Subject: Motorised lens centring station

Hello,

We supply test equipment to small optics shops and university optics workshops. Many of them still judge centring by eye. We want to offer a motorised lens centring station: a bench instrument that reads the centring error of a single lens from light reflected by one of its faces while the lens turns. We expect to sell 60 a year.

The first lenses are 25 to 30 mm across, with convex or concave faces of up to 170 mm radius. Flatter faces may need extra glass. Larger lenses, up to 0.3 kg, will follow with contact pieces of their own. On a face of 50 mm radius, a tilt of half an arc minute must show. A measuring turn may take 3 s, and a move across the whole range of radii 15 s.

It stands on an ordinary workbench, indoors, with polishing dust about. Please stay within 550 mm wide, 500 mm deep and 1,050 mm high, and under 30 kg. A sideways push of 30 N at the top must not tip it. Operators' hands are often under the optics, so nothing may press down with more than 150 N. When the stop button is hit, nothing may sink and the lens must stay held.

Our existing controller case stands beside it. It gives 24 V, of which you may use 45 W, and 5 V for small circuits. It also drives one closed-loop motor axis with adjustable current, and supplies suction to 50 kPa below atmosphere through a 4 mm hose. The image goes to a computer by USB.

Parts and assembly should cost no more than €6,000 a station. We build through a general engineering shop with machining, sheet work, printing and finishing, and have suppliers for castings, mouldings, extrusions, springs, circuit boards, optics and catalogue parts.

Regards

## Design

**What the radii ask of the head**

The head projects a lit cross toward the centre of curvature of the lens face. The reflected cross returns to a camera and runs in a circle as the lens turns. Only the size of that circle counts, so a steady lean of the stand does no harm.

The focus must reach 170 mm below a convex crown and 170 mm above a concave face. That is 340 mm, plus room for lens thickness and chuck height, so I take 400 mm of travel. A head lens of 150 mm focus cannot do it: at R170 convex it would have to sit 20 mm below the crown. With 250 mm it stays 80 mm above. It screws in on M30 x 1, so others can serve flatter faces.

The collimator's focus is 200 mm. Half an arc minute at R50 moves the centre of curvature by 50 x 0.000145 = 0.007 mm. Reflection doubles that, and the lenses scale it by 200/250, so the circle is about 0.023 mm across. That is several pixels of a small machine camera.

**Turning the lens on its own rim**

An air-bearing spindle turns very truly, but each lens must first be centred on it, and the bearing alone would take a large share of €6,000. I let the lens slide on a suction support instead. A 90 degree acetal V locates its rim, and a polyurethane-tyred wheel turns it.

Suction gives 0.05 N/mm2 on an 11 mm opening, or 4.8 N. With friction of 0.2, the support and V together resist with about 1.9 N at the rim of a 25 mm lens. The wheel presses with about 5 N, so the tyre needs a friction of 0.4 on glass.

A 24 V gearmotor gives 0.12 N m at 40 rpm. A round belt on 17 and 34 mm pitch diameters doubles the torque to 0.24 N m, or 10 N at the 24 mm wheel radius. The tyre therefore slips before the motor stalls. A 30 mm lens turns at 20 x 48/30 = 32 rpm.

The wheel hangs on a sprung arm. Its pressure acts on a lever of 55 mm about the pivot and its drag on 36 mm, so the arm cannot wedge itself into the lens.

**Setting V and wheel**

The V needs fine motion in three directions. Making such slides for 60 stations costs more than buying them, so I stack three catalogue crossed-roller stages with 13 mm micrometers. On the height and cross stages the micrometer rides on the table, so weight and wheel pressure push each stage onto its screw.

The wheel unit is set by hand on a 136 mm dovetail, 5 mm inward and 39 mm outward, between stop screws. A fine screw and bell crank lift it by 3 mm each way.

**Raising the head without crushing a hand**

Carriage and head weigh about 3.1 kg, or 30 N. A belt would be cheap, but if it breaks the head falls, whatever brake the motor has. A trapezoidal screw holds by itself, but its efficiency shifts with grease and wear, and I want to limit the pressing force through the motor current. A 12 x 5 ball screw stays near 0.9.

The NEMA 23 stepper gives 1.2 N m at 2.8 A. Limited to 0.2 A downward it gives 0.086 N m, which is 97 N at the nut; with the weight, 127 N. Upward, 0.44 N m would pull with 500 N and crush a hand under the bearing block, so there I limit the driver to 0.3 A. That gives 0.129 N m, or 145 N at the nut, and with the weight taken off leaves 115 N at most for a hand. At 360 rpm the head moves 30 mm/s.

A ball screw runs back, so the motor has a spring-applied brake of 0.5 N m against the 0.024 N m that the weight makes. The preloaded angular contact pair at the top carries 1.4 kN, against 145 N from the limited motor. If the limit were lost, the full 2.8 A would give 1,357 N. That leaves only 3%, on an assumed efficiency and without the preload, so this case stays open: the pair must be recalculated with both, or a stronger one chosen. A floating bearing guides the foot of the screw.

Two guide blocks at 44 mm spacing run on a 15 mm profile rail. The screw carries the head's weight, which acts up to 187 mm in front of it. The blocks take the moment, 30 x 187/44, about 128 N each, which is light for this size. A stainless strip covers the channel from the front against polishing dust. Gaps of 7 mm stay open along its sides, so screw and rail still need wiping.

**A stand that is slim but does not tip**

A cast stand would need a pattern and still have to be machined. At 60 a year I saw the 80 x 40 mm column from three-cell extrusion and the slide body from a channel extrusion, and machine only their seats, ends and holes. At the top of its travel the head bends the column by about 0.18 mrad, and that lean is steady.

The 450 x 140 x 15 mm base stays thin under the operator's hands. A solid beam, 96 x 40 mm, joins it to the column. Rear feet under that beam alone would put the tipping line about 117 mm from the middle, level with the slide. A 280 mm outrigger with feet at 127 mm moves it out to 163 mm.

**Squaring and focusing the optics**

The tube rocks on a short land in its clamp. Its collar stands on a ball and two jack screws, and set screws lock it. Two M6 x 0.25 screws shift the head lens by 1.5 mm each way against springs. The camera sits on a sliding sleeve, and the reticle tube slides in the lamp barrel, so both can be brought to the collimator's focus.

**Making sixty a year**

Aluminium 6061 is milled or turned for most structural and optical pieces, with mating faces cut in one holding where squareness matters. Sheet pieces are laser-cut, with bends where they need them. The stepped drive cover would need an expensive mould, so it is printed in PA12. The support and the V, on which the measured lens slides, are acetal.

**Leads that move and leads that do not**

The lamp's 3 mm and the camera's 4 mm lead run through a drag chain of 38 mm radius beside the column. All leads plug into a junction box behind it, each circuit with a connector that takes no other plug. The stop button cuts only the motor rail: the brake closes and suction should stay on.

**Assembly and service**

Column, foot and base are dowelled and bolted. The slide is built complete on the bench, with motor and strip, and then bolted to the column. Sensors, chain and box follow, then chuck, V unit and wheel unit. The collimator is built separately, set in its clamp and squared on a flat mirror. With the head propped, since the brake leaves with the motor, the motor lifts off once its four screws are out and the coupling's lower clamp is loosened. The lens cell unscrews by hand.

**Check against the brief**

- Radii: met. About 190 mm convex with a thin lens, and 196 mm concave with the chuck fully raised.
- Lenses of 25 to 30 mm: met; support and V take 20 to 35 mm. Lenses to 0.3 kg: to be tested with their own contact pieces.
- Half an arc minute at R50: to be tested.
- Measuring turn: 1.9 s at 30 mm across, met if the tyre grips; to be tested.
- Whole travel: 400/30 = 13.3 s, met.
- Size: met. 461 mm wide with the wheel unit fully out, 415 mm deep before cable bends, 922 mm high.
- Mass: about 21 kg by estimate; to be weighed.
- Tipping: with the centre of mass an estimated 161 mm inside the line, 21 x 9.81 x 161/922 = 36 N; to be tested.
- Downward force: 127 N by calculation, without the blow of rotor, screw and head arriving at 30 mm/s, which must still be worked out; to be tested, since it depends on the driver's setting. If the peak passes 150 N, downward speed or current must come down.
- Stop button: brake torque is ample; to be tested. The V and the sprung wheel hold the lens's rim without power, but suction stays on only if the controller's pump runs on with the motor rail cut, which must be confirmed on your controller.
- 24 V: met; lamp and encoder use the controller's 5 V. 45 W: to be tested.
- Motor axis, hose and USB: met. Only the focus uses the closed-loop axis, and the rear panel has a union for the 4 mm hose and a USB socket.
- Polishing dust: open. The strip's 7 mm gaps need brushes or bellows, or a wear trial in dust must show that wiping is enough.
- €6,000: not costed. The rim drive, catalogue stages and sawn extrusions serve it, but parts and assembly must be priced before release.

Weak spots: there is no guard. Only the driver's upward limit of 0.3 A keeps the head from crushing a hand under the bearing block, so before release the 115 N that it leaves must be measured. The lowered lens mount passes 9 mm from the drive cover, or 4 mm with the wheel unit on its inner stop. A finger can be pinched there, so the mount's lower edge is rounded to 6 mm, where a 0.3 mm chamfer would cut in. Before release the downward force must be tested in this gap too. Flatter faces need another head lens, which I offer as an accessory in a cell like the fitted one: 500, 750 and 1,000 mm focus reach R943 convex, and -150 mm reaches R606 concave. Flats are read with none fitted.

design.py (build123d, millimetres) builds the pieces and their assembly, and ends with product, the parts list, where each made piece names the folder of its shop programs. Its other words: bodies: what moves as one, the first standing still; joins: how the copies of a body hold; joints: a tree, each at 0 in the pose drawn; stops: copies that meet at the end of a range; couples: gears, screws, belts and cables; followers: pushed along until they touch; springs: their two ends; cables: drawn only; order: each copy with the way it comes from, and how far; show: about six seconds of the product at work; carries: the load of its use; yearly: how many are made in a year; spec: the ratings, loads, sizes and flows of such a product; drives: what moves each axis; tools: tool points with their payload; unit: two parts of one bought reducer or screw. Part 1 of 4:

FILE: design.py
"""Motorised lens centring station: an autocollimator on a ball screw slide, over an edge-driven suction chuck."""
from math import acos, asin, cos, degrees, radians, sin, sqrt, tan

from build123d import *


# ---- Standards ----
PITCH = {2: 0.4, 2.5: 0.45, 3: 0.5, 4: 0.7, 5: 0.8, 6: 1, 8: 1.25}
CLEARANCE = {2: 2.2, 2.5: 2.7, 3: 3.4, 4: 4.5, 5: 5.5, 6: 6.6, 8: 9}
CAP_HEAD = {2: (3.8, 1.5), 2.5: (4.5, 2), 3: (5.5, 2.5), 4: (7, 3), 5: (8.5, 4), 8: (13, 6)}  # ISO 4762: head, key
BUTTON_HEAD = {3: (5.7, 1.65, 2), 4: (7.6, 2.2, 2.5)}  # ISO 7380: head, height, key
LEAD_IN, PRESS, BOND = 0.3, 0.02, 0.03  # chamfer, interference of dowels, gap for retaining compound
FINE, RELIEF = 0.5, 1.5  # pitch of the optical threads, width of their relief
SHEET, BEND_R, PCB = 1.52, 1.6, 1.6
DOWEL, DOWEL_L, DOWEL_IN, SLIP = 5, 12, 7, 0.03  # locating pins: diameter, length, depth pressed in; play of a slip fit
SOCKET_COLLAR, SOCKET_TAIL = 2.5, 7  # round connectors: before and behind the face that carries them
CENTRE = [(0, 0)]


def grid(first, second):
    return [(a, b) for a in first for b in second]


def square(a, b):
    return grid((-a, a), (-b, b))


def shifted(points, da, db):
    return [(a + da, b + db) for a, b in points]


def circle(d, count, start=0):
    return [(d / 2 * cos(radians(start + 360 * k / count)), d / 2 * sin(radians(start + 360 * k / count))) for k in range(count)]


# ---- Stand: the optical axis is x = y = 0 ----
BASE_W, BASE_T, BASE_Z = 450, 15, 2
BASE_FRONT, BASE_BACK = -75, 65
TONGUE_W, TONGUE_BACK = 80, 135  # the base laps under the column foot
DECK = BASE_Z + BASE_T
NOTCH_X, NOTCH_W = 90, 7
FOOT_D, FOOT_H = 20, 3
FEET, REAR_FEET = grid((-200, 200), (-52, 42)), grid((-127, 127), (0,))
COLUMN_W, COLUMN_D, COLUMN_L, COLUMN_Y = 80, 40, 723, 246
COLUMN_CELLS = [(0, 18, 24), (-27.5, 13, 22), (27.5, 13, 22)]  # x, width, depth
SHOE_W, SHOE_T, SHOE_Y = 96, 40, (61, 340)  # column foot: the solid beam between column and base
OUTRIGGER_L, OUTRIGGER_W, OUTRIGGER_BOLTS, OUTRIGGER_SINK = 280, 30, grid((-36, 36), (0,)), 5.5  # it carries the rear feet
OUTRIGGER_Y = SHOE_Y[1] - OUTRIGGER_W / 2
SHOE_BOLTS, SHOE_DOWELS, SHOE_SINK = grid((-29, 29), (72, 123)), grid((0,), (70, 126)), 8.5
COLUMN_BOLTS, COLUMN_DOWELS, COLUMN_DOWEL_DEPTH = square(15, 12), [(-34.5, -14.5), (34.5, 14.5)], 6
COLUMN_CAP_T, COLUMN_CAP_SCREWS = 1.9, grid((-15, 15), (0,))
COLUMN_Z = BASE_Z + SHOE_T
COLUMN_BACK = COLUMN_Y + COLUMN_D / 2
BOX_W, BOX_D, BOX_H, BOX_WALL, BOX_LID = 110, 46, 80, 5, 4  # junction box
BOX_X, BOX_Z = 25, 90
BOX_SCREWS, BOX_LID_SCREWS = grid((-25, 2.5), (-15, 15)), square(BOX_W / 2 - 5.5, BOX_H / 2 - 5.5)
# Each circuit has a connector of its own, which takes no other plug: thread, pins, angle of the key
CONNECTORS = {"motor": (16, 12, 0), "upper": (8, 3, 0), "lower": (8, 4, 90), "lamp": (8, 2, 180), "usb": (12, 9, 90),
              "wheel": (12, 4, 180), "power": (16, 8, 180), "signal": (12, 12, 0)}
PORT_ROW = 24
TOP_PORTS = {"motor": -37, "upper": -14, "lower": 2, "lamp": 18, "usb": 37}
WHEEL_PORT, HOSE_GLAND, GLAND_H = [(PORT_ROW, 12)], [(16, -14)], 22
PANEL_PORTS, SUCTION_PORT, FUSE_PORT, FUSE_L = {"power": (-30, 10), "signal": (2, 10), "usb": (34, 10)}, [(-25, -20)], [(15, -20)], 28

# ---- Focus slide: y from the ball screw's axis ----
SCREW_Y = 187
FOCUS_RANGE, LEAD = (-95, 305), 5  # at its lowest the lens mount stays 33 over the spindle knob, and the cell 39 over a raised lens
SLIDE_W, SLIDE_L, SLIDE_Z = 65, 625, 134
SLIDE_TOP = SLIDE_Z + SLIDE_L
SLIDE_FACE, RAIL_SEAT, SLIDE_BACK, CHANNEL_W = -17, 31, 39, 42
SLIDE_BOLTS, SLIDE_SINK = grid((-27.5, 27.5), range(55, SLIDE_L, 90)), 14
LIP_W, LIP_H = 47, 10  # the lips behind the cover strip stand out from the bolting flanges
SLIDE_DOWELS, DOWEL_SLOT = grid((15,), (45, SLIDE_L - 45)), 3  # the upper one stands in a slot along the slide
SHOULDER, GUIDE_ROOM = 2, 0.5  # rail and guide blocks are set against the left shoulder of their grooves, with room on the right
CHANNEL_FLOOR = RAIL_SEAT - SHOULDER
RAIL_W, RAIL_H, RAIL_L = 15, 10, 550  # MGN15 guide
RAIL_HOLES = grid((0,), range(-260, 261, 40))
GUIDE_W, GUIDE_TOP, GUIDE_Z, GUIDE_HOLES = 32, RAIL_SEAT - 16, (-32, 12), square(12.5, 10)
PLUG_L, PLUG_X, PLUG_Z, PLUG_SINK = 20, (-13, 13), 10, 6.5  # the end blocks' tongues in the channel
END_T = 13
STRIP_W, STRIP_T, STRIP_Y, STRIP_X, STRIP_END = 44, 1.21, -24, (-15.5, 15.5), 6
BUFFER, BUFFER_D, BUFFER_H, STOP_POST = grid((-15, 15), (0,)), 8, 8, 45  # they meet the carriage 6 under and 4 over its range
MOTOR_W, MOTOR_L, BRAKE_L, ENCODER_L, MOTOR_FLANGE = 57, 56, 28, 12, 5
MOTOR_OUTLET, MOTOR_LEAD, CLIP_EYE = (10, 40), 8, (-11, 5.7)
MOTOR_PILOT, MOTOR_HOLES = 38.1, square(47.14 / 2, 47.14 / 2)  # NEMA 23 face
BLOCK_T, HOUSING_H, MOTOR_PLATE_T, HOUSING_BORE, PILOT_H = 14, 39, 14, 44, 2
TIE_BOLTS, TIE_SINK = square(23.5, 12), 6
HOUSING_Z = SLIDE_TOP + BLOCK_T
MOTOR_Z = HOUSING_Z + HOUSING_H + MOTOR_PLATE_T
THRUST, TAIL = (8, 22, 7), (6, 19, 6)  # bearings: bore, outside, width
RETAINER_Z, RETAINER_T, RETAINER_SCREWS, SPACER_H = HOUSING_Z + PILOT_H, 5, circle(32, 4, 45), 4
NIP, RETAINER_NOSE = 0.1, 0.6  # the thrust bearings stand proud of their seat; the retainer's nose follows a narrow pair into it
THRUST_Z, TAIL_Z = RETAINER_Z - 2 * THRUST[2], SLIDE_Z + PLUG_L - TAIL[2]
SCREW_L, SCREW_JOURNAL, SCREW_END = THRUST_Z - TAIL_Z, 25, 39
COUPLING_Z, COUPLING_L, COUPLING_SCREWS = 787, 30, (4, 26)
CARRIAGE_Z, CARRIAGE_W, CARRIAGE_L, PAD_L, CORE_L = 360, 68, 126, 84, 104
WING_BACK, WING_FRONT, PAD_Y = SLIDE_FACE - 1, STRIP_Y + 1, -31
NUT_D, NUT_L, NUT_FLANGE, NUT_HOLES = 24, 21, 10, circle(32, 2, 30) + circle(32, 2, -30)  # SFS1205 nut
GUIDE_SCREWS, GUIDE_SINK = [(x, z + at) for at in GUIDE_Z for x, z in GUIDE_HOLES], 11.5
PAD_X = (-28.5, 28.5)
PAD_SCREWS, PAD_DOWELS = grid(PAD_X, (-34, 34)), grid(PAD_X, (-18,))
CAP_L, CAP_T, CAP_Z = (CARRIAGE_L - PAD_L) / 2, 7, (CARRIAGE_L + PAD_L) / 4

# ---- Sensors and cable chain ----
SENSOR_Y, SENSOR_Z, SENSOR_PLATE_T, SENSOR_EAR, SENSOR_SLOT = 198, (208, 624), 4.76, 3.5, 7
SENSOR_HOLES, SENSOR_PLATE_SCREWS = grid((0,), (-9.5, 9.5)), grid((0,), (29, 37))  # EE-SX672 ears
CHAIN_X, CHAIN_W, CHAIN_H, CHAIN_R, CHAIN_PITCH = 69, 26, 20, 38, 20  # it runs 5 clear of the sensors
CHAIN_Y, CHAIN_Z = COLUMN_BACK - CHAIN_H / 2 - CHAIN_R, 115  # centre of the loop
CHAIN_FIXED, CHAIN_MOVING, CHAIN_LUG, CHAIN_WALL = 420, 260, 26, 2.5  # lengths of the straight runs
CHAIN_LEG, CHAIN_STILL, CHAIN_PLATE = 210, 265, 1.2  # what rolls through the loop, what never does; thickness of a link's side plate
CHAIN_INSIDE, CHAIN_GAP, CHAIN_HOLES = CHAIN_W - 2 * CHAIN_WALL, 5, grid((-6, 6), (14,))
FIXED_END, MOVING_END = shifted(CHAIN_HOLES + [(0, 22)], 0, CHAIN_FIXED), shifted(CHAIN_HOLES, 0, CHAIN_MOVING)
LAMP_LEAD, CAMERA_LEAD, CHAIN_CLAMP = (-3, 3), (3, 4), 8  # x in the chain and diameter; length of their clamps
TRAY_X, TRAY_Z, TRAY_W, TRAY_L, TRAY_LIP = 10, 160, 75.5, 520, 13
TRAY_SCREWS = grid((27.5,), range(230, 640, 130))
TRAY_WINDOW, WINDOW_L, WINDOW_W = (48, 240), 70, 18  # the camera lead's plug passes through it
BRACKET_Y = CHAIN_Y - CHAIN_R - CHAIN_H / 2
BRACKET_W, BRACKET_Z, BRACKET_LEG, BRACKET_SCREWS = 46, (-40, 41), 14, grid((-26,), (-2, 22))
VANE_X, VANE_Z, VANE_L, VANE_STEM = 9.5, (-55, -43), 16, (15, 31)  # it trips the sensors 2 beyond the range

# ---- Optical head ----
HEAD_PLATE_W, HEAD_PLATE_T, HEAD_GROOVE = 72, 12, 2
ARM_W, ARM_Y = 32, SCREW_Y + PAD_Y - HEAD_PLATE_T + HEAD_GROOVE
ARM_BOLTS = square(8, 28)
CLAMP_W, CLAMP_FACE, CLAMP_H, CLAMP_Z = 74, 35, 49, 359
CLAMP_TOP = CLAMP_Z + CLAMP_H
LAP_FROM, LAP_TO, LAP_Z, LAP_BOLTS = 40, 70, 385, grid((-8, 8), (48, 62))  # lap of clamp and arm
LAP_DOWELS = grid((0,), (46.5, 63))
CLAMP_SCREWS, CLAMP_TURN = grid((0,), (7, 21)), -45
# The tube rocks on a short land, and its collar stands on a ball and two jack screws, which tilt it by 0.3 degrees each way.
# The collar screws and the set screws on either side of the land lock it.
CLAMP_BORE, CLAMP_RELIEF, CLAMP_LAND = 35, 36, (12, 16)
PIVOT_BALL, BALL_D, COLLAR_GAP = [(30, 0)], 4, 1
COLLAR_D, COLLAR_T, COLLAR_Z = 70, 6, CLAMP_TOP + COLLAR_GAP
COLLAR_SCREWS, JACK_SCREWS = grid((-26, 26), (17,)), [(-30, 0), (0, 30)]
TUBE_D, TUBE_BORE, TUBE_L, TUBE_Z, TUBE_THREAD, TUBE_PITCH = 34.8, 22.225, 150, 271, 32, 1  # turned from 1 1/2 inch drawn tube
TUBE_FOOT, TUBE_GROOVE = 32, 31  # spigot for the lens mount
OPTIC_D, RING_THREAD, RING_T, RING_Z = 25.4, 27, 3, 2  # one-inch lenses
# The head lens fitted reaches faces from R193 convex to R206 concave. Others screw in, each in a cell like it:
# focus 500, 750 and 1000 to R943 convex, focus -150 to R606 concave, none for flats
DOUBLET_T, HEAD_LENS_T, HEAD_FOCUS = 7, 5, 250
DOUBLET_RING_Z = 4.5  # the doublet's crown faces down, to the parallel beam; sensor and reticle lie at its back focus
SPLITTER_W, SPLITTER_H, SPLITTER_Z, CORNER_R = 44.45, 44, COLLAR_Z + COLLAR_T, 4  # 1 3/4 inch square
SPLITTER_FOOT = 43  # a cone runs from this round foot out to the corners
SPIGOT_H, CASE_WALL, CASE_H, LID_T = 8, 2, 67, 4
SPIGOT_W, CASE_X = SPLITTER_W - 2 * CASE_WALL - 0.25, (-13, 13)
CASE_Z = SPLITTER_Z + SPLITTER_H
CASE_SCREWS = grid(CASE_X, (SPIGOT_H / 2, CASE_H - SPIGOT_H / 2))
LID_TOP = CASE_Z + CASE_H + LID_T
CUBE, LAMP_Z, SLEEVE_D, SLEEVE_L = 20, 436, 30, 17
CUBE_POCKET, CUBE_PLAY, CUBE_RELIEFS, CUBE_RELIEF_D, GLARE_STOP = 2.5, 0.05, square(7.5, 7.5), 8, 12  # square seat of the cube, and the hole under it
CAMERA_Z, CAMERA_L, C_MOUNT, C_PITCH = 469, 42, 25.4, 25.4 / 32  # C mount, 1 inch x 32
USB_PORT, USB_PLUG_H = (12.2, 2, 5), 6  # USB 3 micro-B: width, thickness, depth
BARREL_D, BARREL_L, BARREL_NOSE, LAMP_THREAD, LAMP_BORE = 28, 42, 14, 20, 10
LAMP_OPTIC, RETICLE_AT, RETICLE_T = 16, 28.3, 1.5  # the reticle is as far from the cube as the sensor
FILTER_D, FILTER_T, DIFFUSER_AT = 12.5, 2, RETICLE_AT + RETICLE_T + 1
DRAW_D, DRAW, DRAW_SCREW = 20, 2, [(0, 37)]  # the condenser tube slides and turns in the barrel, to focus and square the cross
CONDENSER_D, CONDENSER_L, LAMP_CAP_D, LAMP_CAP_L, LAMP_SPIGOT = 24, 17, 22, 15, 5.5
LAMP_BOARD_D, LAMP_BOARD_HOLES, LAMP_PADS = 17.5, circle(12, 2), grid((0,), (2.4, -2.4))
MOUNT_D, MOUNT_BORE, MOUNT_H, MOUNT_LID_T, MOUNT_FLOOR = 70, 37.5, 17, 7, 3
MOUNT_ROUND = 6  # lower edge: a finger can come between it and the drive cover
MOUNT_Z, MOUNT_SCREWS = TUBE_Z - MOUNT_H, circle(60, 4, 22.5)
SHIFT, ADJUSTER_Z, ADJUSTER_D, ADJUSTER_PITCH, ADJUSTER_TIP, SHIFT_SPRING = 1.5, 10, 6, 0.25, 2, 9
CENTRING_SPRING = 3.8, 0.5  # outside, wire
PLUNGERS = circle(39.5, 2, 45)  # they keep the lens holder down on the floor of the cup
FRAME_W, FRAME_D, HOLDER_W, HOLDER_H = 44, 46, 36, 13.9  # both screws and both springs bear on the holder; the frame keeps it from turning
CELL_THREAD, CELL_PITCH, ADAPTER_D, ADAPTER_L, CELL_D, CELL_L = 30, 1, 42, 14, 34, 22
CELL_Z = MOUNT_Z + MOUNT_FLOOR - ADAPTER_L - CELL_L

# ---- Chuck ----
PEDESTAL_FOOT, PEDESTAL_FLANGE, PEDESTAL_D, PEDESTAL_H = 72, 6, 45, 35
PEDESTAL_SCREWS, PORT_Y, PORT_Z = circle(60, 3, -90), 21.5, 11
CHUCK_THREAD, CHUCK_Z, CHUCK_L, CHUCK_RISE = 16, 37.5, 23.5, 10
PEDESTAL_THREAD_L, SLEEVE_THREAD_L, STEM_SEAT, STEM_H = 15, 19, 6, 16
STEM_Z = DECK + PEDESTAL_H - PEDESTAL_THREAD_L - RELIEF
SEAL_ROOT, SEAL_W, STEM_SEAL, SUPPORT_SEAL = 6.4, 1.5, 14.25, -5.25  # O-rings 6.2 x 1, squeezed 20%
LOCK_RING_D, LOCK_RING_T, SUPPORT_D, SUPPORT_H, SUPPORT_STEM, SUPPORT_BORE = 36, 5, 14, 9, 8, 3.5
LENS_D, LENS_T, LENS_CROWN, LENS_Z = 30, 5, 2, CHUCK_Z + CHUCK_L + SUPPORT_H  # this support and V take 20 to 35; other lenses have their own pair

# ---- V unit ----
PLATE_T = 11
PLATE_TOP = DECK + PLATE_T
V_X = -88
V_PLATE_X, V_PLATE_Y, V_PLATE_BOLTS = (-88, 38), (-24, 62), grid((-78, -48), (-16, 52))
STAGE_H, SMALL_STAGE, LARGE_STAGE, STAGE_TRAVEL, MICROMETER_PITCH = 16, 40, 60, 6.5, 0.5
STAGE_BASE, STAGE_ASIDE, STAGE_LOCKS = 6, {SMALL_STAGE: 6.9, LARGE_STAGE: 9}, {SMALL_STAGE: (0, 11), LARGE_STAGE: (5, 11)}
SMALL_PATTERN, LARGE_PATTERN = square(16, 16), square(25, 25)  # catalogue stages: M3 on a 32 square, M4 on a 50 square
STAGE_BOLTS = {SMALL_STAGE: (3, SMALL_PATTERN), LARGE_STAGE: (4, LARGE_PATTERN)}
TABLE_HOLES = {SMALL_STAGE: (3, SMALL_PATTERN), LARGE_STAGE: (4, LARGE_PATTERN + grid((0,), (-25, 25)))}
# A micrometer is fixed to the base and pushes the table, or rides on the table and stands on the base. The height stage and the
# cross stage have the second kind, so that weight and wheel press them onto the micrometer, as their springs do
FIXED, RIDING = 1, -1
MICROMETER_SCREWS = {way: grid((-10.5, 10.5), (STAGE_H / 2 - 5 * way,)) for way in (FIXED, RIDING)}
KNEE_W, KNEE_Y, KNEE_T, KNEE_Z, KNEE_H, SHELF_T = 60, 27, 6, 31, 84, 4
KNEE_SCREWS, KNEE_SINK = grid((0, 25), (-25, 25)), 3.8
LIFT_STAGE_Z, V_LIFT = 85, (-3, STAGE_TRAVEL)
STAND_X, STAND_Y, STAND_T, STAND_H, STAND_BOLTS = (-30, 64), KNEE_Y + KNEE_T + STAGE_H, 10, 87, (-22, 4, 30)
V_ARM_X, V_ARM_W, V_ARM_T, V_ARM_Z, V_SLOT = (-62, 38), 26.2, 3.42, KNEE_Z + SHELF_T + 2 * STAGE_H, (-12, 22)
V_TAIL, V_SHANK, V_T, V_PRONG, V_TIP = -60, 24, 3, 9, 5  # the V opens to the right front, toward the wheel
V_SCREWS = grid((33,), (-7.5, 7.5))

# ---- Wheel unit: x from the rider's middle ----
RIDER_X, RIDER_L, RIDER_Y, RIDER_Z, RIDER_H, APPROACH = 130, 58, (-32, 28), 31, 19, (-5, 39)  # the inner stop keeps cover and spindle knob out of the head's way
WHEEL_PLATE_X, WHEEL_PLATE_Y, WHEEL_PLATE_BOLTS = (-45, 93), (-42, 34), grid((-37, 85), (-30, 26))
DOVETAIL_X, DOVETAIL_W, DOVETAIL_H, DOVETAIL_FOOT, DOVETAIL_ANGLE = (-60, 76), 40, 12, 2.5, 45
DOVETAIL_PLAY, DOVETAIL_BOLTS = 0.1, grid((-30, 12, 54), (0,))
RIDER_STOPS = grid((APPROACH[0] - (RIDER_L + CAP_HEAD[3][0]) / 2, APPROACH[1] + (RIDER_L + CAP_HEAD[3][0]) / 2), (0,))
CLAMP_KNOB_Z, CLAMP_TIP_R = 36, 2  # level with the dovetail, the knob is also the grip that slides the rider
POST_Y, POST_Z, POST_H, POST_BOLTS = (-6, 25), RIDER_Z + RIDER_H, 35, grid((-22, 23), (6,))
CRANK_X, CRANK_Y, CRANK_Z, CRANK_T = 7, 10, 78, 9.8  # bell crank of the lift
CRANK_ARM, CRANK_NOSE, LIFT, LIFT_PITCH = 12, 4, 3, 0.5
CRANK_RANGE, CRANK_PIN = (-13.5, 15.5), 5
(NOSE_X, NOSE_Z), = shifted(circle(2 * CRANK_ARM, 1, -90 - CRANK_RANGE[1]), CRANK_X, CRANK_Z)
CRANK_PINS = [(CRANK_X, CRANK_Z), (NOSE_X - CRANK_NOSE - CRANK_PIN / 2, NOSE_Z)]  # pivot, and the stop that takes the screw's force
APRON_Y, APRON_T, APRON_H = -25, 7, 34
WAY_Z, WAY_RAIL_HOLES, WAY_HOLES = 68, grid((0,), (-8, 8)), square(14, 7)
LIFT_STOPS, APRON_BOLTS = grid((-23.5, 23.5), (59,)), grid((-7, 0, 7), (APRON_Y + APRON_T / 2,))
DRIVE_Z, DRIVE_T, DRIVE_W, DRIVE_X = 88, 8, 55, (-36, 29)
DRIVE_TOP = DRIVE_Z + DRIVE_T
LUG_X, LUG_Y, LUG_H = ((-34, -11), (12, 24)), (17, 24.8), 16
PIVOT_X, PIVOT_D, PIVOT_THREAD, HUB_D, HUB_H = -55, 28, 24, 42, 22
DISC_D, DISC_T, DISC_SCREWS, GEARMOTOR_HOLES, GEARMOTOR_L = 38, 3, circle(31, 3, 60), circle(17, 2, 90), 52
SWING_L, SWING_T, TAIL_L, TAIL_W, SPRING_AT, SWING_SPRING = 56, 12, 40, 18, 36, 18.8  # the tyre presses on a lever of 55 and drags on 36, so it doesn't wedge
ARM_SPRING = 6.5, 0.7  # outside, wire
SWING = degrees(asin((LUG_Y[0] - TAIL_W / 2) / TAIL_L))
TYRE_D, CORD, TYRE_Z, BELT_Z, WHEEL_PITCH_D, PULLEY_PITCH_D = 48, 3, 73, 81, 34, 17
MOTOR_X, WHEEL_REACH = RIDER_X + PIVOT_X, (LENS_D + TYRE_D) / 2
SWING_ANGLE = 180 + degrees(acos((MOTOR_X**2 + SWING_L**2 - WHEEL_REACH**2) / (2 * MOTOR_X * SWING_L)))
WHEEL_AT = circle(2 * SWING_L, 1, SWING_ANGLE)
WHEEL_BEARING, SHAFT_BEARING, WAVE_T, WHEEL_LEDGE = (4, 9, 4), (10, 19, 5), 0.5, 1
WHEEL_SPACER = SWING_T - WHEEL_LEDGE - WAVE_T - 2 * WHEEL_BEARING[2]
WHEEL_HUB, WHEEL_SCREW_Z, SHAFT_SCREW_Z, SPINDLE_D, SPINDLE_FLAT, SPINDLE_KNOB = 14, 89, 113, 6, 2.5, 10
COVER_X, COVER_STEP, COVER_NOTCH, COVER_H, COVER_LOW, COVER_WALL, COVER_R = -85, -30, -45, 82, 55, 2.5, 20
COVER_SCREWS, COVER_SOCKET = grid((-29, 17), (5,)), [(-4, 38)]
TOGGLE_X, POT_X = -11, 13
SPEED_BOARD, SPEED_BOARD_X, SPEED_BOARD_HOLES = (56, 49), -4, square(24, 21)
SUPPLY_PINS, MOTOR_PINS = grid((-1.25, 1.25), (14,)), grid((-23,), (-1, 1))  # JST XH and PH headers on the board
TOGGLE_PINS, POT_PINS = grid((TOGGLE_X - SPEED_BOARD_X,), (-0.75, 0.75)), grid((POT_X - SPEED_BOARD_X,), (-2, 0, 2))  # JST ZH and PH


# ---- Places on a face: z points out of the metal. They serve a hole and the screw in it alike ----
def top(z, points=CENTRE):
    return [Pos(x, y, z) for x, y in points]


def bottom(z, points=CENTRE):
    return [Pos(x, y, z) * Rot(180, 0, 0) for x, y in points]


def front(y, points=CENTRE):
    return [Pos(x, y, z) * Rot(90, 0, 0) for x, z in points]


def back(y, points=CENTRE):
    return [Pos(x, y, z) * Rot(-90, 0, 0) for x, z in points]


def right(x, points=CENTRE):
    return [Pos(x, y, z) * Rot(0, 90, 0) for y, z in points]


def left(x, points=CENTRE):
    return [Pos(x, y, z) * Rot(0, -90, 0) for y, z in points]


def span(width, middle=0):
    return middle - width / 2, middle + width / 2


# ---- Features, used inside BuildPart ----
CUT = Mode.SUBTRACT
UP, DOWN = (Align.CENTER, Align.CENTER, Align.MIN), (Align.CENTER, Align.CENTER, Align.MAX)


def prism(corners, along, ends, mode=Mode.ADD):
    """Extrudes an outline along x, y or z. A corner is (a, b) or (a, b, radius)."""
    plane = {"x": Plane.YZ.offset(min(ends)), "y": Plane.XZ.offset(-max(ends)), "z": Plane.XY.offset(min(ends))}[along]
    with BuildSketch(plane) as outline:
        Polygon(*[corner[:2] for corner in corners], align=None)
        for a, b, radius in (corner for corner in corners if corner[2:] and corner[2]):
            fillet(outline.vertices().sort_by_distance((a, b, 0))[0], radius)
    extrude(outline.sketch, max(ends) - min(ends), dir=plane.z_dir, mode=mode)


def block(x, y, z, radius=0, along="z", mode=Mode.ADD):
    """A box between limits, with the edges along one axis rounded."""
    a, b, ends = {"x": (y, z, x), "y": (x, z, y), "z": (x, y, z)}[along]
    prism([(a[0], b[0], radius), (a[1], b[0], radius), (a[1], b[1], radius), (a[0], b[1], radius)], along, ends, mode)


def boss(places, d, height):
    with Locations(*places):
        Cylinder(d / 2, height, align=UP)


def hole(places, d, depth):
    with Locations(*places):
        Cylinder(d / 2, depth, align=DOWN, mode=CUT)


def drilled(places, d, depth):
    """A blind hole that ends in the drill's point."""
    hole(places, d, depth)
    with Locations(*[place * Pos(0, 0, -depth) for place in places]):
        Cone(0, d / 2, d / 2 / tan(radians(59)), align=DOWN, mode=CUT)


def seat(places, d, depth, lead_in=LEAD_IN):
    """A bore with a chamfered mouth."""
    hole(places, d, depth)
    with Locations(*places):
        Cone(d / 2, d / 2 + lead_in, lead_in, align=DOWN, mode=CUT)


def dowel_hole(places, d, depth):
    drilled(places, round(d - 0.2, 1), depth + 1)
    seat(places, d, depth)


def pressed_dowel(places):
    dowel_hole(places, DOWEL - PRESS, DOWEL_IN)


def slip_dowel(places):
    dowel_hole(places, DOWEL + SLIP, DOWEL_L - DOWEL_IN + 0.5)


def tapped(places, m, depth):
    """A blind thread, drilled three pitches deeper."""
    drilled(places, round(m - PITCH[m] + 0.01, 1), depth + 3 * PITCH[m])
    hole(places, m, depth)


def counterbored(places, m, depth, sink):
    hole(places, CLEARANCE[m], depth)
    hole(places, CAP_HEAD[m][0] + (0.5 if m < 5 else 1), sink)


def countersunk(places, m, depth):
    seat(places, CLEARANCE[m], depth, (2.24 * m - CLEARANCE[m]) / 2)


def slot(places, length, width, depth, turn=0, mode=CUT):
    """A slot with length between its centres."""
    with BuildSketch(*[Plane(place) for place in places]) as outline:
        SlotCenterToCenter(length, width, rotation=turn)
    extrude(outline.sketch, -depth, mode=mode)


def hexagon(across_flats, z, mode=Mode.ADD):
    with BuildSketch(Plane.XY.offset(z[0])) as outline:
        RegularPolygon(across_flats / 2, 6, major_radius=False)
    extrude(outline.sketch, z[1] - z[0], mode=mode)


def lever(first_r, end, end_r, z):
    """Two round ends, the first at the origin, joined by their tangents."""
    way = degrees(acos(end[0] / Vector(end).length)) * (1 if end[1] >= 0 else -1)
    spread = degrees(acos((first_r - end_r) / Vector(end).length))
    (ax, ay), (bx, by) = circle(2, 1, way - spread) + circle(2, 1, way + spread)
    with BuildSketch(Plane.XY.offset(z[0])) as outline:
        with BuildLine():
            one = Line((first_r * ax, first_r * ay), (end[0] + end_r * ax, end[1] + end_r * ay))
            two = Line((end[0] + end_r * bx, end[1] + end_r * by), (first_r * bx, first_r * by))
            TangentArc(one @ 1, two @ 0, tangent=one % 1)
            TangentArc(two @ 1, one @ 0, tangent=two % 1)
        make_face()
    extrude(outline.sketch, z[1] - z[0], dir=(0, 0, 1))


def turned(outside, inside=(), start=0, edge=LEAD_IN):
    """Revolves steps of (diameter, up to z) about z, and chamfers the corners that stand out."""
    def stairs(steps):
        levels = [start] + [z for _, z in steps]
        return [Vector(d / 2, z) for (d, _), low, high in zip(steps, levels, levels[1:]) for z in (low, high)]

    points = stairs(outside) + stairs(inside or [(0, outside[-1][1])])[::-1]
    with BuildSketch(Plane.XZ) as section:
        Polygon(*points, align=None)
        for before, corner, after in zip(points[-1:] + points, points, points[1:] + points[:1]):
            a, b = corner - before, after - corner
            if edge and corner.X and a.cross(b).Z > 0 and min(a.length, b.length) > 1.6 * edge and max(a.length, b.length) > 3 * edge:
                chamfer(section.vertices().sort_by_distance(corner)[0], edge)
    revolve(section.sketch, Axis.Z)


def cord_groove(pitch_d, z):
    with Locations((0, 0, z)):
        Torus(pitch_d / 2, CORD / 2, mode=CUT)


def folded(corner, leg_x, leg_y, z):
    """A sheet angle along z: its outer corner, and the signed lengths of its two legs."""
    (x, y), tx, ty = corner, SHEET * leg_x / abs(leg_x), SHEET * leg_y / abs(leg_y)
    prism([(x, y, BEND_R + SHEET), (x + leg_x, y), (x + leg_x, y + ty), (x + tx, y + ty, BEND_R), (x + tx, y + leg_y), (x, y + leg_y)], "z", z)


# ---- Stand ----
def make_base():
    half = [(BASE_W / 2, BASE_FRONT, 6), (BASE_W / 2, BASE_BACK, 6), (TONGUE_W / 2, BASE_BACK, 12), (TONGUE_W / 2, TONGUE_BACK, 6)]
    with BuildPart() as part:
        prism(half + [(-x, y, r) for x, y, r in half[::-1]], "z", (0, BASE_T))
        slot(top(BASE_T, grid((-NOTCH_X, NOTCH_X), (BASE_FRONT,))), NOTCH_W, NOTCH_W, BASE_T, 90)
        chamfer(part.faces().sort_by(Axis.Z)[-1].edges(), 1)
        hole(bottom(0, FEET), FOOT_D + 1, FOOT_H - BASE_Z)
        hole(top(BASE_T, SHOE_BOLTS), 8, BASE_T)
        dowel_hole(top(BASE_T, SHOE_DOWELS), 6 - PRESS, 10)
        tapped(top(BASE_T, PEDESTAL_SCREWS), 4, 8)
        tapped(top(BASE_T, shifted(V_PLATE_BOLTS, V_X, 0) + shifted(WHEEL_PLATE_BOLTS, RIDER_X, 0)), 5, 9)
    return part.part


def make_column_foot():
    with BuildPart() as part:
        block(span(SHOE_W), SHOE_Y, (0, SHOE_T), 6)
        for lap in ((SHOE_Y[0], TONGUE_BACK + 1), span(OUTRIGGER_W + 0.2, OUTRIGGER_Y)):
            block(span(SHOE_W), lap, (0, BASE_T), mode=CUT)
        counterbored(top(SHOE_T, SHOE_BOLTS), 8, SHOE_T, SHOE_SINK)
        dowel_hole(bottom(BASE_T, SHOE_DOWELS), 6 + SLIP, 11)
        counterbored(bottom(0, shifted(COLUMN_BOLTS, 0, COLUMN_Y)), 8, SHOE_T, SHOE_SINK)
        pressed_dowel(top(SHOE_T, shifted(COLUMN_DOWELS, 0, COLUMN_Y)))
        tapped(bottom(BASE_T, shifted(OUTRIGGER_BOLTS, 0, OUTRIGGER_Y)), 5, 13)
    return part.part


def make_outrigger():
    with BuildPart() as part:
        block(span(OUTRIGGER_L), span(OUTRIGGER_W), (0, BASE_T), 6)
        counterbored(bottom(0, OUTRIGGER_BOLTS), 5, BASE_T, OUTRIGGER_SINK)
        hole(bottom(0, REAR_FEET), FOOT_D + 1, FOOT_H - BASE_Z)
    return part.part


def make_column():
    with BuildPart() as part:
        block(span(COLUMN_W), span(COLUMN_D), (0, COLUMN_L), 2)
        for x, width, depth in COLUMN_CELLS:
            block(span(width, x), span(depth), (0, COLUMN_L), 3, mode=CUT)
        tapped(bottom(0, COLUMN_BOLTS), 8, 21)
        drilled(bottom(0, COLUMN_DOWELS), DOWEL + SLIP, COLUMN_DOWEL_DEPTH)
        seat(bottom(0, COLUMN_DOWELS), DOWEL + SLIP, COLUMN_DOWEL_DEPTH)
        pressed_dowel(front(-COLUMN_D / 2, shifted(SLIDE_DOWELS, 0, SLIDE_Z - COLUMN_Z)))
        tapped(top(COLUMN_L, COLUMN_CAP_SCREWS), 4, 10)
        hole(front(-COLUMN_D / 2, shifted(SLIDE_BOLTS, 0, SLIDE_Z - COLUMN_Z)), 4, 10)
        hole(back(COLUMN_D / 2, shifted(TRAY_SCREWS, 0, -COLUMN_Z) + shifted(BOX_SCREWS, BOX_X, BOX_Z - COLUMN_Z)), 4, 10)
    return part.part


def make_column_cap():
    with BuildPart() as part:
        block(span(COLUMN_W), span(COLUMN_D), (0, COLUMN_CAP_T), 2)
        hole(top(COLUMN_CAP_T, COLUMN_CAP_SCREWS), CLEARANCE[4], COLUMN_CAP_T)
    return part.part


def make_junction_box():
    with BuildPart() as part:
        block(span(BOX_W), (0, BOX_D), span(BOX_H), 4, "y")
        block(span(BOX_W - 2 * BOX_WALL), (BOX_WALL, BOX_D), span(BOX_H - 2 * BOX_WALL), 12, "y", CUT)
        hole(back(BOX_WALL, BOX_SCREWS), CLEARANCE[4], BOX_WALL)
        tapped(back(BOX_D, BOX_LID_SCREWS), 3, 7)
        for name, x in TOP_PORTS.items():
            hole(top(BOX_H / 2, [(x, PORT_ROW)]), CONNECTORS[name][0], 3 * BOX_WALL)
        hole(left(-BOX_W / 2, WHEEL_PORT + HOSE_GLAND), 12, 2 * BOX_WALL)  # M12 x 1.5
    return part.part


def make_socket_panel():
    with BuildPart() as part:
        block(span(BOX_W), (0, BOX_LID), span(BOX_H), 4, "y")
        hole(back(BOX_LID, BOX_LID_SCREWS), CLEARANCE[3], BOX_LID)
        for name, place in PANEL_PORTS.items():
            hole(back(BOX_LID, [place]), CONNECTORS[name][0], BOX_LID)
        hole(back(BOX_LID, SUCTION_PORT + FUSE_PORT), 12, BOX_LID)  # M12 x 1
    return part.part


def make_chain_tray():
    with BuildPart() as part:
        folded((TRAY_W, SHEET), -TRAY_W, -TRAY_LIP, (0, TRAY_L))
        hole(back(SHEET, shifted(TRAY_SCREWS, -TRAY_X, -TRAY_Z)), CLEARANCE[4], SHEET)
        hole(back(SHEET, shifted(FIXED_END, CHAIN_X - TRAY_X, CHAIN_Z - TRAY_Z)), CLEARANCE[3], SHEET)
        slot(back(SHEET, shifted([TRAY_WINDOW], -TRAY_X, -TRAY_Z)), WINDOW_L, WINDOW_W, SHEET, 90)
    return part.part


# ---- Focus slide ----
def make_slide_body():
    with BuildPart() as part:
        block(span(SLIDE_W), (SLIDE_FACE + LIP_H, SLIDE_BACK), (0, SLIDE_L), 1)
        block(span(LIP_W), (SLIDE_FACE, SLIDE_FACE + LIP_H), (0, SLIDE_L))
        block(span(CHANNEL_W), (SLIDE_FACE, CHANNEL_FLOOR), (0, SLIDE_L), mode=CUT)
        block(span(RAIL_W + GUIDE_ROOM, GUIDE_ROOM / 2), (CHANNEL_FLOOR, RAIL_SEAT), (0, SLIDE_L), mode=CUT)
        slip_dowel(back(SLIDE_BACK, SLIDE_DOWELS[:1]))
        slot(back(SLIDE_BACK, SLIDE_DOWELS[1:]), DOWEL_SLOT, DOWEL + 2 * SLIP, DOWEL_L - DOWEL_IN + 0.5, 90)
        counterbored(front(SLIDE_FACE, SLIDE_BOLTS), 4, SLIDE_BACK - SLIDE_FACE, SLIDE_SINK)
        hole(front(RAIL_SEAT, shifted(RAIL_HOLES, 0, SLIDE_L / 2)), 3, SLIDE_BACK - RAIL_SEAT)
        counterbored(back(SLIDE_BACK, grid(PLUG_X, (PLUG_Z, SLIDE_L - PLUG_Z))), 4, SLIDE_BACK - CHANNEL_FLOOR, PLUG_SINK)
        for z in SENSOR_Z:
            tapped(right(SLIDE_W / 2, shifted(SENSOR_PLATE_SCREWS, SENSOR_Y - SCREW_Y, z - SLIDE_Z)), 3, 7)
    return part.part


def channel_plug(way):
    """The tongue of an end block: it fills the channel, and carries the cover strip and the buffers."""
    block(span(CHANNEL_W - 2 * SLIP), (STRIP_Y, CHANNEL_FLOOR), sorted((0, way * PLUG_L)), 2)
    tapped(back(CHANNEL_FLOOR, grid(PLUG_X, (way * PLUG_Z,))), 4, 10)
    tapped(front(STRIP_Y, grid(STRIP_X, (way * STRIP_END,))), 3, 6)
    tapped((top if way > 0 else bottom)(way * PLUG_L, BUFFER), 3, 7)


def make_end_block():
    with BuildPart() as part:
        block(span(SLIDE_W), (STRIP_Y - 2, SLIDE_BACK), (-END_T, 0), 3)
        channel_plug(1)
        seat(top(PLUG_L), TAIL[1], TAIL[2] + 1)  # the tail bearing floats
        hole(top(PLUG_L), 12, TAIL[2] + 3)
    return part.part


def make_bearing_block():
    with BuildPart() as part:
        block(span(MOTOR_W), (-MOTOR_W / 2, RAIL_SEAT), (0, BLOCK_T), 2)
        channel_plug(-1)
        boss(top(BLOCK_T), HOUSING_BORE - 0.1, PILOT_H - NIP)
        chamfer(part.faces().sort_by(Axis.Z)[-1].edges(), LEAD_IN)
        seat(top(BLOCK_T + PILOT_H - NIP), THRUST[1], 2 * THRUST[2] - NIP)
        hole(top(BLOCK_T), 18, BLOCK_T + PLUG_L)
        tapped(top(BLOCK_T + PILOT_H - NIP, RETAINER_SCREWS), 3, 6)
        tapped(top(BLOCK_T, TIE_BOLTS), 4, 9.2)
    return part.part


def make_bearing_retainer():
    with BuildPart() as part:
        turned([(THRUST[1] - 0.2, RETAINER_NOSE), (40, RETAINER_T)], [(18, RETAINER_T)])
        hole(top(RETAINER_T, RETAINER_SCREWS), CLEARANCE[3], RETAINER_T)
    return part.part


def make_bearing_spacer():
    with BuildPart() as part:
        turned([(12, SPACER_H)], [(THRUST[0] + 0.1, SPACER_H)])
    return part.part


def make_coupling_housing():
    with BuildPart() as part:
        block(span(MOTOR_W), span(MOTOR_W), (0, HOUSING_H), 2)
        hole(top(HOUSING_H), HOUSING_BORE, HOUSING_H)
        chamfer(part.faces().filter_by(Axis.Z).edges(), 0.5)
        hole(top(HOUSING_H, TIE_BOLTS), CLEARANCE[4], HOUSING_H)
        hole(back(MOTOR_W / 2, [(8, COUPLING_Z + COUPLING_SCREWS[0] - HOUSING_Z)]), 8, 14)  # key way to the coupling
    return part.part


def make_motor_plate():
    with BuildPart() as part:
        block(span(MOTOR_W), span(MOTOR_W), (0, MOTOR_PLATE_T), 2)
        boss(bottom(0), HOUSING_BORE - 0.1, PILOT_H)
        chamfer(part.faces().sort_by(Axis.Z)[0].edges(), LEAD_IN)
        seat(top(MOTOR_PLATE_T), MOTOR_PILOT + 0.05, MOTOR_PLATE_T + PILOT_H)
        counterbored(top(MOTOR_PLATE_T, TIE_BOLTS), 4, MOTOR_PLATE_T, TIE_SINK)
        tapped(top(MOTOR_PLATE_T, MOTOR_HOLES), 4, 8.5)
    return part.part


def make_cover_strip():
    with BuildPart() as part:
        block(span(STRIP_W), (-STRIP_T, 0), span(SLIDE_L - 1), 2, "y")
        hole(back(0, grid(STRIP_X, span(SLIDE_L - 2 * STRIP_END))), CLEARANCE[3], STRIP_T)
    return part.part


def make_carriage():
    with BuildPart() as part:
        block(span(CHANNEL_W - 2), (WING_BACK, GUIDE_TOP + SHOULDER), span(CORE_L))
        block(span(GUIDE_W + GUIDE_ROOM, GUIDE_ROOM / 2), (GUIDE_TOP, GUIDE_TOP + SHOULDER), span(CORE_L), mode=CUT)
        block(span(CARRIAGE_W), (WING_FRONT, WING_BACK), span(CARRIAGE_L), 5, "y")
        block(span(CARRIAGE_W), (PAD_Y, WING_FRONT), span(PAD_L))
        block(span(STRIP_W + 2), (PAD_Y, WING_FRONT), span(PAD_L), mode=CUT)  # the cover strip runs between the pads
        seat(top(CORE_L / 2), NUT_D + 0.1, NUT_L + 1)
        hole(top(CORE_L / 2), 14, CORE_L)
        tapped(top(CORE_L / 2, NUT_HOLES), 4, 11.5)
        counterbored(front(WING_FRONT, GUIDE_SCREWS), 3, GUIDE_TOP - WING_FRONT, GUIDE_SINK)
        hole(front(PAD_Y, PAD_SCREWS), 4, WING_BACK - PAD_Y)
        dowel_hole(front(PAD_Y, PAD_DOWELS), 5 - PRESS, 8)
        hole(front(WING_FRONT, grid(PAD_X, (-CAP_Z, CAP_Z))), 3, WING_BACK - WING_FRONT)
        tapped(right(CARRIAGE_W / 2, BRACKET_SCREWS), 3, 6)
    return part.part


def make_carriage_cap():
    (x0, x1), (z0, z1) = span(CARRIAGE_W), span(CAP_L)
    with BuildPart() as part:
        prism([(x0, z0 + 0.2), (x1, z0 + 0.2), (x1, z1, 5), (x0, z1, 5)], "y", (-CAP_T, 0))
        block(span(STRIP_W + 2), (-3, 0), (z0, z1), mode=CUT)
        countersunk(front(-CAP_T, grid(PAD_X, (0,))), 3, CAP_T)
    return part.part


def make_chain_bracket():
    with BuildPart() as part:
        folded((0, 0), BRACKET_W, -BRACKET_LEG, BRACKET_Z)
        block(VANE_STEM, (-SHEET, 0), (VANE_Z[1], BRACKET_Z[0]))
        folded((VANE_X, -SHEET), VANE_STEM[1] - VANE_X, VANE_L + SHEET, VANE_Z)  # vane for the limit sensors
        hole(right(SHEET, shifted(BRACKET_SCREWS, SCREW_Y - BRACKET_Y, 0)), CLEARANCE[3], SHEET)
        hole(back(0, shifted(CHAIN_HOLES, CHAIN_X - CARRIAGE_W / 2, CHAIN_Z + CHAIN_MOVING - CARRIAGE_Z)), CLEARANCE[3], SHEET)
    return part.part


def make_sensor_plate():
    with BuildPart() as part:
        block((0, SENSOR_PLATE_T), (-16, 12), (-15, 50), 2, "x")
        slot(right(SENSOR_PLATE_T, [(0, sum(z for _, z in SENSOR_PLATE_SCREWS) / 2)]), 22, CLEARANCE[3], SENSOR_PLATE_T)
        hole(right(SENSOR_PLATE_T, SENSOR_HOLES), 3, SENSOR_PLATE_T)
    return part.part


# ---- Optical head ----
def make_head_plate():
    with BuildPart() as part:
        block(span(HEAD_PLATE_W), (-HEAD_PLATE_T, 0), span(PAD_L), 2, "y")
        block(span(ARM_W + 0.1), (-HEAD_PLATE_T, HEAD_GROOVE - HEAD_PLATE_T), span(PAD_L), mode=CUT)
        counterbored(front(-HEAD_PLATE_T, PAD_SCREWS), 4, HEAD_PLATE_T, 4)
        counterbored(back(0, ARM_BOLTS), 5, HEAD_PLATE_T, 5.5)
        dowel_hole(back(0, PAD_DOWELS), 5.03, 5)
    return part.part


def make_head_arm():
    tip, step, ledge = LAP_FROM - ARM_Y, LAP_TO - ARM_Y, LAP_Z - CARRIAGE_Z
    with BuildPart() as part:
        prism([(0, 40), (step, 40), (step, ledge), (tip, ledge), (tip, 2), (tip + 20, 2, 15), (-16, -38, 10), (0, -38)], "x", span(ARM_W))
        prism([(-22, 30, 7), (-66, 30, 7), (-66, 4, 7), (-22, -21, 7)], "x", span(ARM_W), CUT)  # lightening window
        tapped(back(0, ARM_BOLTS), 5, 13)
        tapped(top(ledge, shifted(LAP_BOLTS, 0, -ARM_Y)), 5, 14)
        pressed_dowel(top(ledge, shifted(LAP_DOWELS, 0, -ARM_Y)))
    return part.part


def make_head_clamp():
    w, f = CLAMP_W / 2, CLAMP_FACE / 2
    half = [(f, -w), (w, -f), (w, f), (ARM_W / 2, w + f - ARM_W / 2, 10), (ARM_W / 2, LAP_TO - 0.2)]
    bevel = [Rot(0, 0, CLAMP_TURN) * place for place in front(-(w + f) / sqrt(2), CLAMP_SCREWS)]
    with BuildPart() as part:
        prism(half + [(-x, *rest) for x, *rest in half[::-1]], "z", (0, CLAMP_H))
        block(span(CLAMP_W), (LAP_FROM - 0.5, LAP_TO), (0, LAP_Z - CLAMP_Z), mode=CUT)
        seat(top(CLAMP_H), CLAMP_RELIEF, CLAMP_H - CLAMP_LAND[1], 0.5)
        seat(bottom(0), CLAMP_RELIEF, CLAMP_LAND[0], 0.5)
        hole(top(CLAMP_H), CLAMP_BORE, CLAMP_H)
        hole(top(CLAMP_H, PIVOT_BALL), BALL_D + 0.1, BALL_D - COLLAR_GAP)
        slip_dowel(bottom(LAP_Z - CLAMP_Z, LAP_DOWELS))
        counterbored(top(CLAMP_H, LAP_BOLTS), 5, CLAMP_H, 5.5)
        tapped(top(CLAMP_H, COLLAR_SCREWS), 4, 11)
        hole(bevel, 6, w)
        hole(bevel, CLEARANCE[6], 8)
    return part.part


def make_collar():
    with BuildPart() as part:
        turned([(COLLAR_D, COLLAR_T)], [(TUBE_THREAD + 0.1, COLLAR_T)])
        hole(top(COLLAR_T, COLLAR_SCREWS), CLEARANCE[4], COLLAR_T)
        hole(top(COLLAR_T, JACK_SCREWS), 3, COLLAR_T)
    return part.part


def lens_seat(ring_z, thickness):
    """Inside steps for a one-inch lens behind its threaded ring."""
    return [(RING_THREAD, ring_z + RING_T + 1), (RING_THREAD - FINE, ring_z + RING_T + 2.5), (OPTIC_D + 0.1, ring_z + RING_T + thickness)]


def make_tube():
    with BuildPart() as part:
        turned([(TUBE_FOOT - 0.05, 1.7), (TUBE_GROOVE, 5.3), (TUBE_FOOT - 0.05, MOUNT_LID_T),
                (TUBE_D, CLAMP_Z - TUBE_Z), (CLAMP_BORE - SLIP, COLLAR_Z - TUBE_Z), (TUBE_THREAD, TUBE_L)],
               lens_seat(DOUBLET_RING_Z, DOUBLET_T) + [(TUBE_BORE, TUBE_L)])
    return part.part


def make_splitter_housing():
    axis, height = LAMP_Z - SPLITTER_Z, SPLITTER_H + SPIGOT_H
    floor = axis - CUBE / 2
    with BuildPart() as part:
        block(span(SPLITTER_W), span(SPLITTER_W), (0, SPLITTER_H), CORNER_R)
        Cone(SPLITTER_FOOT / 2, SPLITTER_FOOT / 2 + SPLITTER_H, SPLITTER_H, align=UP, mode=Mode.INTERSECT)
        block(span(SPIGOT_W), span(SPIGOT_W), (SPLITTER_H, height), 3)
        chamfer(part.faces().sort_by(Axis.Z)[-1].edges(), LEAD_IN)
        seat(top(height), SLEEVE_D, height - floor - CUBE_POCKET)
        block(span(CUBE + CUBE_PLAY), span(CUBE + CUBE_PLAY), (floor, floor + CUBE_POCKET), mode=CUT)
        hole(top(floor + CUBE_POCKET, CUBE_RELIEFS), CUBE_RELIEF_D, CUBE_POCKET)
        hole(top(height), GLARE_STOP, height)
        hole(bottom(0), TUBE_THREAD - TUBE_PITCH, 8.5)
        hole(bottom(0), TUBE_THREAD, 7)
        hole(right(SPLITTER_W / 2, [(0, axis)]), BARREL_NOSE, 12)
        hole(back(SPIGOT_W / 2, [(0, height - SPIGOT_H / 2)]), 3, 8)
        tapped(back(SPIGOT_W / 2, grid(CASE_X, (height - SPIGOT_H / 2,))), 3, 5)
    return part.part


def make_focus_sleeve():
    with BuildPart() as part:
        turned([(SLEEVE_D - 0.05, 0), (C_MOUNT - 1.2, RELIEF), (C_MOUNT, 4.5)], [(20, 4.5)], -SLEEVE_L)
    return part.part


def make_camera_housing():
    inner = SPLITTER_W - 2 * CASE_WALL
    with BuildPart() as part:
        block(span(SPLITTER_W), span(SPLITTER_W), (0, CASE_H), CORNER_R)
        block(span(inner), span(inner), (0, CASE_H), CORNER_R - CASE_WALL, mode=CUT)
        hole(back(SPLITTER_W / 2, CASE_SCREWS), CLEARANCE[3], CASE_WALL)
    return part.part

def make_camera_lid():
    with BuildPart() as part:
        block(span(SPLITTER_W), span(SPLITTER_W), (0, LID_T), CORNER_R)
        block(span(SPIGOT_W), span(SPIGOT_W), (-SPIGOT_H, 0), 3)
        chamfer(part.faces().sort_by(Axis.Z)[0].edges(), LEAD_IN)
        hole(bottom(-SPIGOT_H), 32, SPIGOT_H)
        hole(top(LID_T), CONNECTORS["usb"][0] + 0.2, LID_T)
        tapped(back(SPIGOT_W / 2, grid(CASE_X, (-SPIGOT_H / 2,))), 3, 5)
    return part.part


def make_lamp_barrel():
    with BuildPart() as part:
        turned([(BARREL_NOSE, -RELIEF), (BARREL_NOSE - 0.8, 0), (BARREL_D, BARREL_L)], [(LAMP_BORE, RETICLE_AT - DRAW - 0.5), (DRAW_D, BARREL_L)], -6.5)
        hole(back(BARREL_D / 2, DRAW_SCREW), 3, BARREL_D / 2)
    return part.part


def make_condenser_tube():
    nose = RETICLE_AT - BARREL_L  # the reticle is cemented before a ledge, diffuser and filter behind it
    with BuildPart() as part:
        turned([(DRAW_D - SLIP, DRAW), (CONDENSER_D, CONDENSER_L)],
               [(LAMP_OPTIC + 0.1, nose + RETICLE_T), (LAMP_BORE, DIFFUSER_AT - BARREL_L), (FILTER_D + 0.1, 1),
                (LAMP_OPTIC + 0.1, 5), (LAMP_THREAD - FINE, CONDENSER_L - 6.5), (LAMP_THREAD, CONDENSER_L)], nose)
    return part.part


def make_lamp_cap():
    with BuildPart() as part:
        turned([(LAMP_THREAD, -RELIEF), (LAMP_THREAD - 0.8, 0), (LAMP_CAP_D, LAMP_CAP_L)], [(8 - FINE, LAMP_CAP_L - 8), (8, LAMP_CAP_L)], -LAMP_SPIGOT)
        slot(bottom(-LAMP_SPIGOT), 7.5, 8.4, 3, 90)  # room for the board's leads
        tapped(bottom(-LAMP_SPIGOT, LAMP_BOARD_HOLES), 2, 5.5)
    return part.part


def make_lamp_board():
    with BuildPart() as part:
        boss(top(0), LAMP_BOARD_D, PCB)
        hole(top(PCB, LAMP_BOARD_HOLES), CLEARANCE[2], PCB)
    return part.part


def make_retaining_ring():
    with BuildPart() as part:
        turned([(RING_THREAD, RING_T)], [(22, RING_T)])
        block(span(RING_THREAD + 2), span(2), (0, 1), mode=CUT)  # spanner slots
    return part.part


def make_mount_lid():
    ways = back(MOUNT_D / 2 + 1, [(0, MOUNT_LID_T / 2)]) + left(-MOUNT_D / 2 - 1, [(0, MOUNT_LID_T / 2)])
    with BuildPart() as part:
        turned([(MOUNT_D + 2, MOUNT_LID_T)], [(TUBE_FOOT, MOUNT_LID_T)])
        hole(ways, 3, 22)
        hole(ways, CLEARANCE[3], 13)
        countersunk(top(MOUNT_LID_T, MOUNT_SCREWS), 3, MOUNT_LID_T)
        hole(top(MOUNT_LID_T, PLUNGERS), 3, MOUNT_LID_T)
    return part.part


def make_mount_cup():
    level, r = [(0, ADJUSTER_Z)], MOUNT_D / 2
    with BuildPart() as part:
        turned([(MOUNT_D, MOUNT_H)], [(MOUNT_BORE, MOUNT_H)], edge=0)
        fillet(part.edges().filter_by(GeomType.CIRCLE).group_by(SortBy.RADIUS)[-1].sort_by(Axis.Z)[0], MOUNT_ROUND)
        block(span(FRAME_W + 2 * SHIFT), span(FRAME_D + 0.1), (MOUNT_FLOOR, MOUNT_H), 5, mode=CUT)
        tapped(top(MOUNT_H, MOUNT_SCREWS), 3, 6)
        hole(left(-r, level) + front(-r, level), ADJUSTER_D, 14)  # M6 x 0.25 adjusters
        hole(right(r, level) + back(r, level), 5, 14)  # springs and their plugs
    return part.part


def make_cross_slide():
    with BuildPart() as part:
        block(span(FRAME_W), span(FRAME_D), (0, HOLDER_H), 6)
        block(span(HOLDER_W + 0.1), span(HOLDER_W + 2 * SHIFT), (0, HOLDER_H), 3.5, mode=CUT)
        slot(back(FRAME_D / 2, [(0, ADJUSTER_Z - MOUNT_FLOOR)]), 2 * SHIFT, ADJUSTER_D + 0.5, FRAME_D)
        hole(right(FRAME_W / 2, [(0, ADJUSTER_Z - MOUNT_FLOOR)]), ADJUSTER_D + 0.5, FRAME_W)
    return part.part


def make_lens_holder():
    with BuildPart() as part:
        block(span(HOLDER_W), span(HOLDER_W), (0, HOLDER_H), 4)
        hole(top(HOLDER_H), CELL_THREAD, HOLDER_H)
    return part.part


def make_lens_adapter():
    with BuildPart() as part:
        turned([(ADAPTER_D, ADAPTER_L - MOUNT_FLOOR - 0.3), (33, ADAPTER_L), (CELL_THREAD - 1.5, ADAPTER_L + RELIEF), (CELL_THREAD, ADAPTER_L + 8)],
               [(CELL_THREAD, 7), (CELL_THREAD - CELL_PITCH, 8.5), (23, ADAPTER_L + 8)])
    return part.part


def make_lens_cell():
    with BuildPart() as part:
        turned([(CELL_D, CELL_L - 6), (ADAPTER_D - 1, CELL_L), (CELL_THREAD - 1.5, CELL_L + RELIEF), (CELL_THREAD, CELL_L + 5.5)],
               lens_seat(RING_Z, HEAD_LENS_T) + [(22, CELL_L + 5.5)])
    return part.part


# ---- Chuck ----
def make_pedestal():
    port = back(PORT_Y, [(0, PORT_Z)])
    with BuildPart() as part:
        turned([(PEDESTAL_FOOT, PEDESTAL_FLANGE), (PEDESTAL_D, PEDESTAL_H)], edge=0.8)
        drilled(top(PEDESTAL_H), STEM_SEAT, 28)
        hole(top(PEDESTAL_H), CHUCK_THREAD - 1, PEDESTAL_THREAD_L + RELIEF)
        seat(top(PEDESTAL_H), CHUCK_THREAD, PEDESTAL_THREAD_L)
        countersunk(top(PEDESTAL_FLANGE, PEDESTAL_SCREWS), 4, PEDESTAL_FLANGE)
        hole(back(PORT_Y + 2, [(0, PORT_Z)]), 9, 2)
        hole(port, 5, 5.5)  # M5 suction port
        hole(port, 4.2, PORT_Y)
    return part.part


def make_suction_stem():
    (low, high), body = span(SEAL_W, STEM_SEAL), SUPPORT_STEM - 0.15
    with BuildPart() as part:  # it seals in the sleeve's bore over the whole rise
        turned([(STEM_SEAT - 0.05, 0), (body, low), (SEAL_ROOT, high), (body, STEM_H)], [(SUPPORT_BORE, STEM_H)], -5)
    return part.part


def make_height_sleeve():
    with BuildPart() as part:
        turned([(CHUCK_THREAD, SLEEVE_THREAD_L), (CHUCK_THREAD - 1.5, SLEEVE_THREAD_L + 2), (19, CHUCK_L)], [(SUPPORT_STEM, CHUCK_L)])
    return part.part


def make_lock_ring():
    with BuildPart() as part:
        turned([(LOCK_RING_D, LOCK_RING_T)], [(CHUCK_THREAD, LOCK_RING_T)], edge=0.5)
    return part.part


def make_lens_support():
    (low, high), stem = span(SEAL_W, SUPPORT_SEAL), SUPPORT_STEM - 0.05
    with BuildPart() as part:
        turned([(stem, low), (SEAL_ROOT, high), (stem, 0), (SUPPORT_D, SUPPORT_H)], [(SUPPORT_BORE, SUPPORT_H - 3), (SUPPORT_D - 3, SUPPORT_H)], -8)
    return part.part


# ---- V unit ----
def make_v_unit_plate():
    with BuildPart() as part:
        block(V_PLATE_X, V_PLATE_Y, (0, PLATE_T), 3)
        chamfer(part.faces().sort_by(Axis.Z)[-1].edges(), 0.8)
        counterbored(top(PLATE_T, V_PLATE_BOLTS), 5, PLATE_T, 6)
        counterbored(bottom(0, grid(STAND_BOLTS, (STAND_Y + STAND_T / 2,))), 4, PLATE_T, 4.5)
    return part.part


def make_stage_stand():
    edge = LARGE_STAGE / 2 + 2
    with BuildPart() as part:
        block(STAND_X, (0, STAND_T), (0, STAND_H))
        prism([(edge, STAND_H + 4), (edge, STAND_H - 34, 5), (STAND_X[1], STAND_H + 4)], "y", (0, 5), CUT)  # leaves a gusset
        tapped(bottom(0, grid(STAND_BOLTS, (STAND_T / 2,))), 4, 11)
        hole(front(0, [(v, u + LIFT_STAGE_Z - PLATE_TOP) for u, v in LARGE_PATTERN]), 4, STAND_T)
    return part.part


def make_stage_knee():
    nose = -KNEE_Y - SMALL_STAGE / 2
    with BuildPart() as part:
        prism([(nose, 0), (KNEE_T, 0), (KNEE_T, KNEE_H), (0, KNEE_H), (0, SHELF_T), (nose, SHELF_T)], "x", span(KNEE_W))
        counterbored(front(0, [(v, u + LIFT_STAGE_Z - KNEE_Z) for u, v in KNEE_SCREWS]), 4, KNEE_T, KNEE_SINK)
        hole(top(SHELF_T, shifted(SMALL_PATTERN, 0, -KNEE_Y)), 3, SHELF_T)
    return part.part
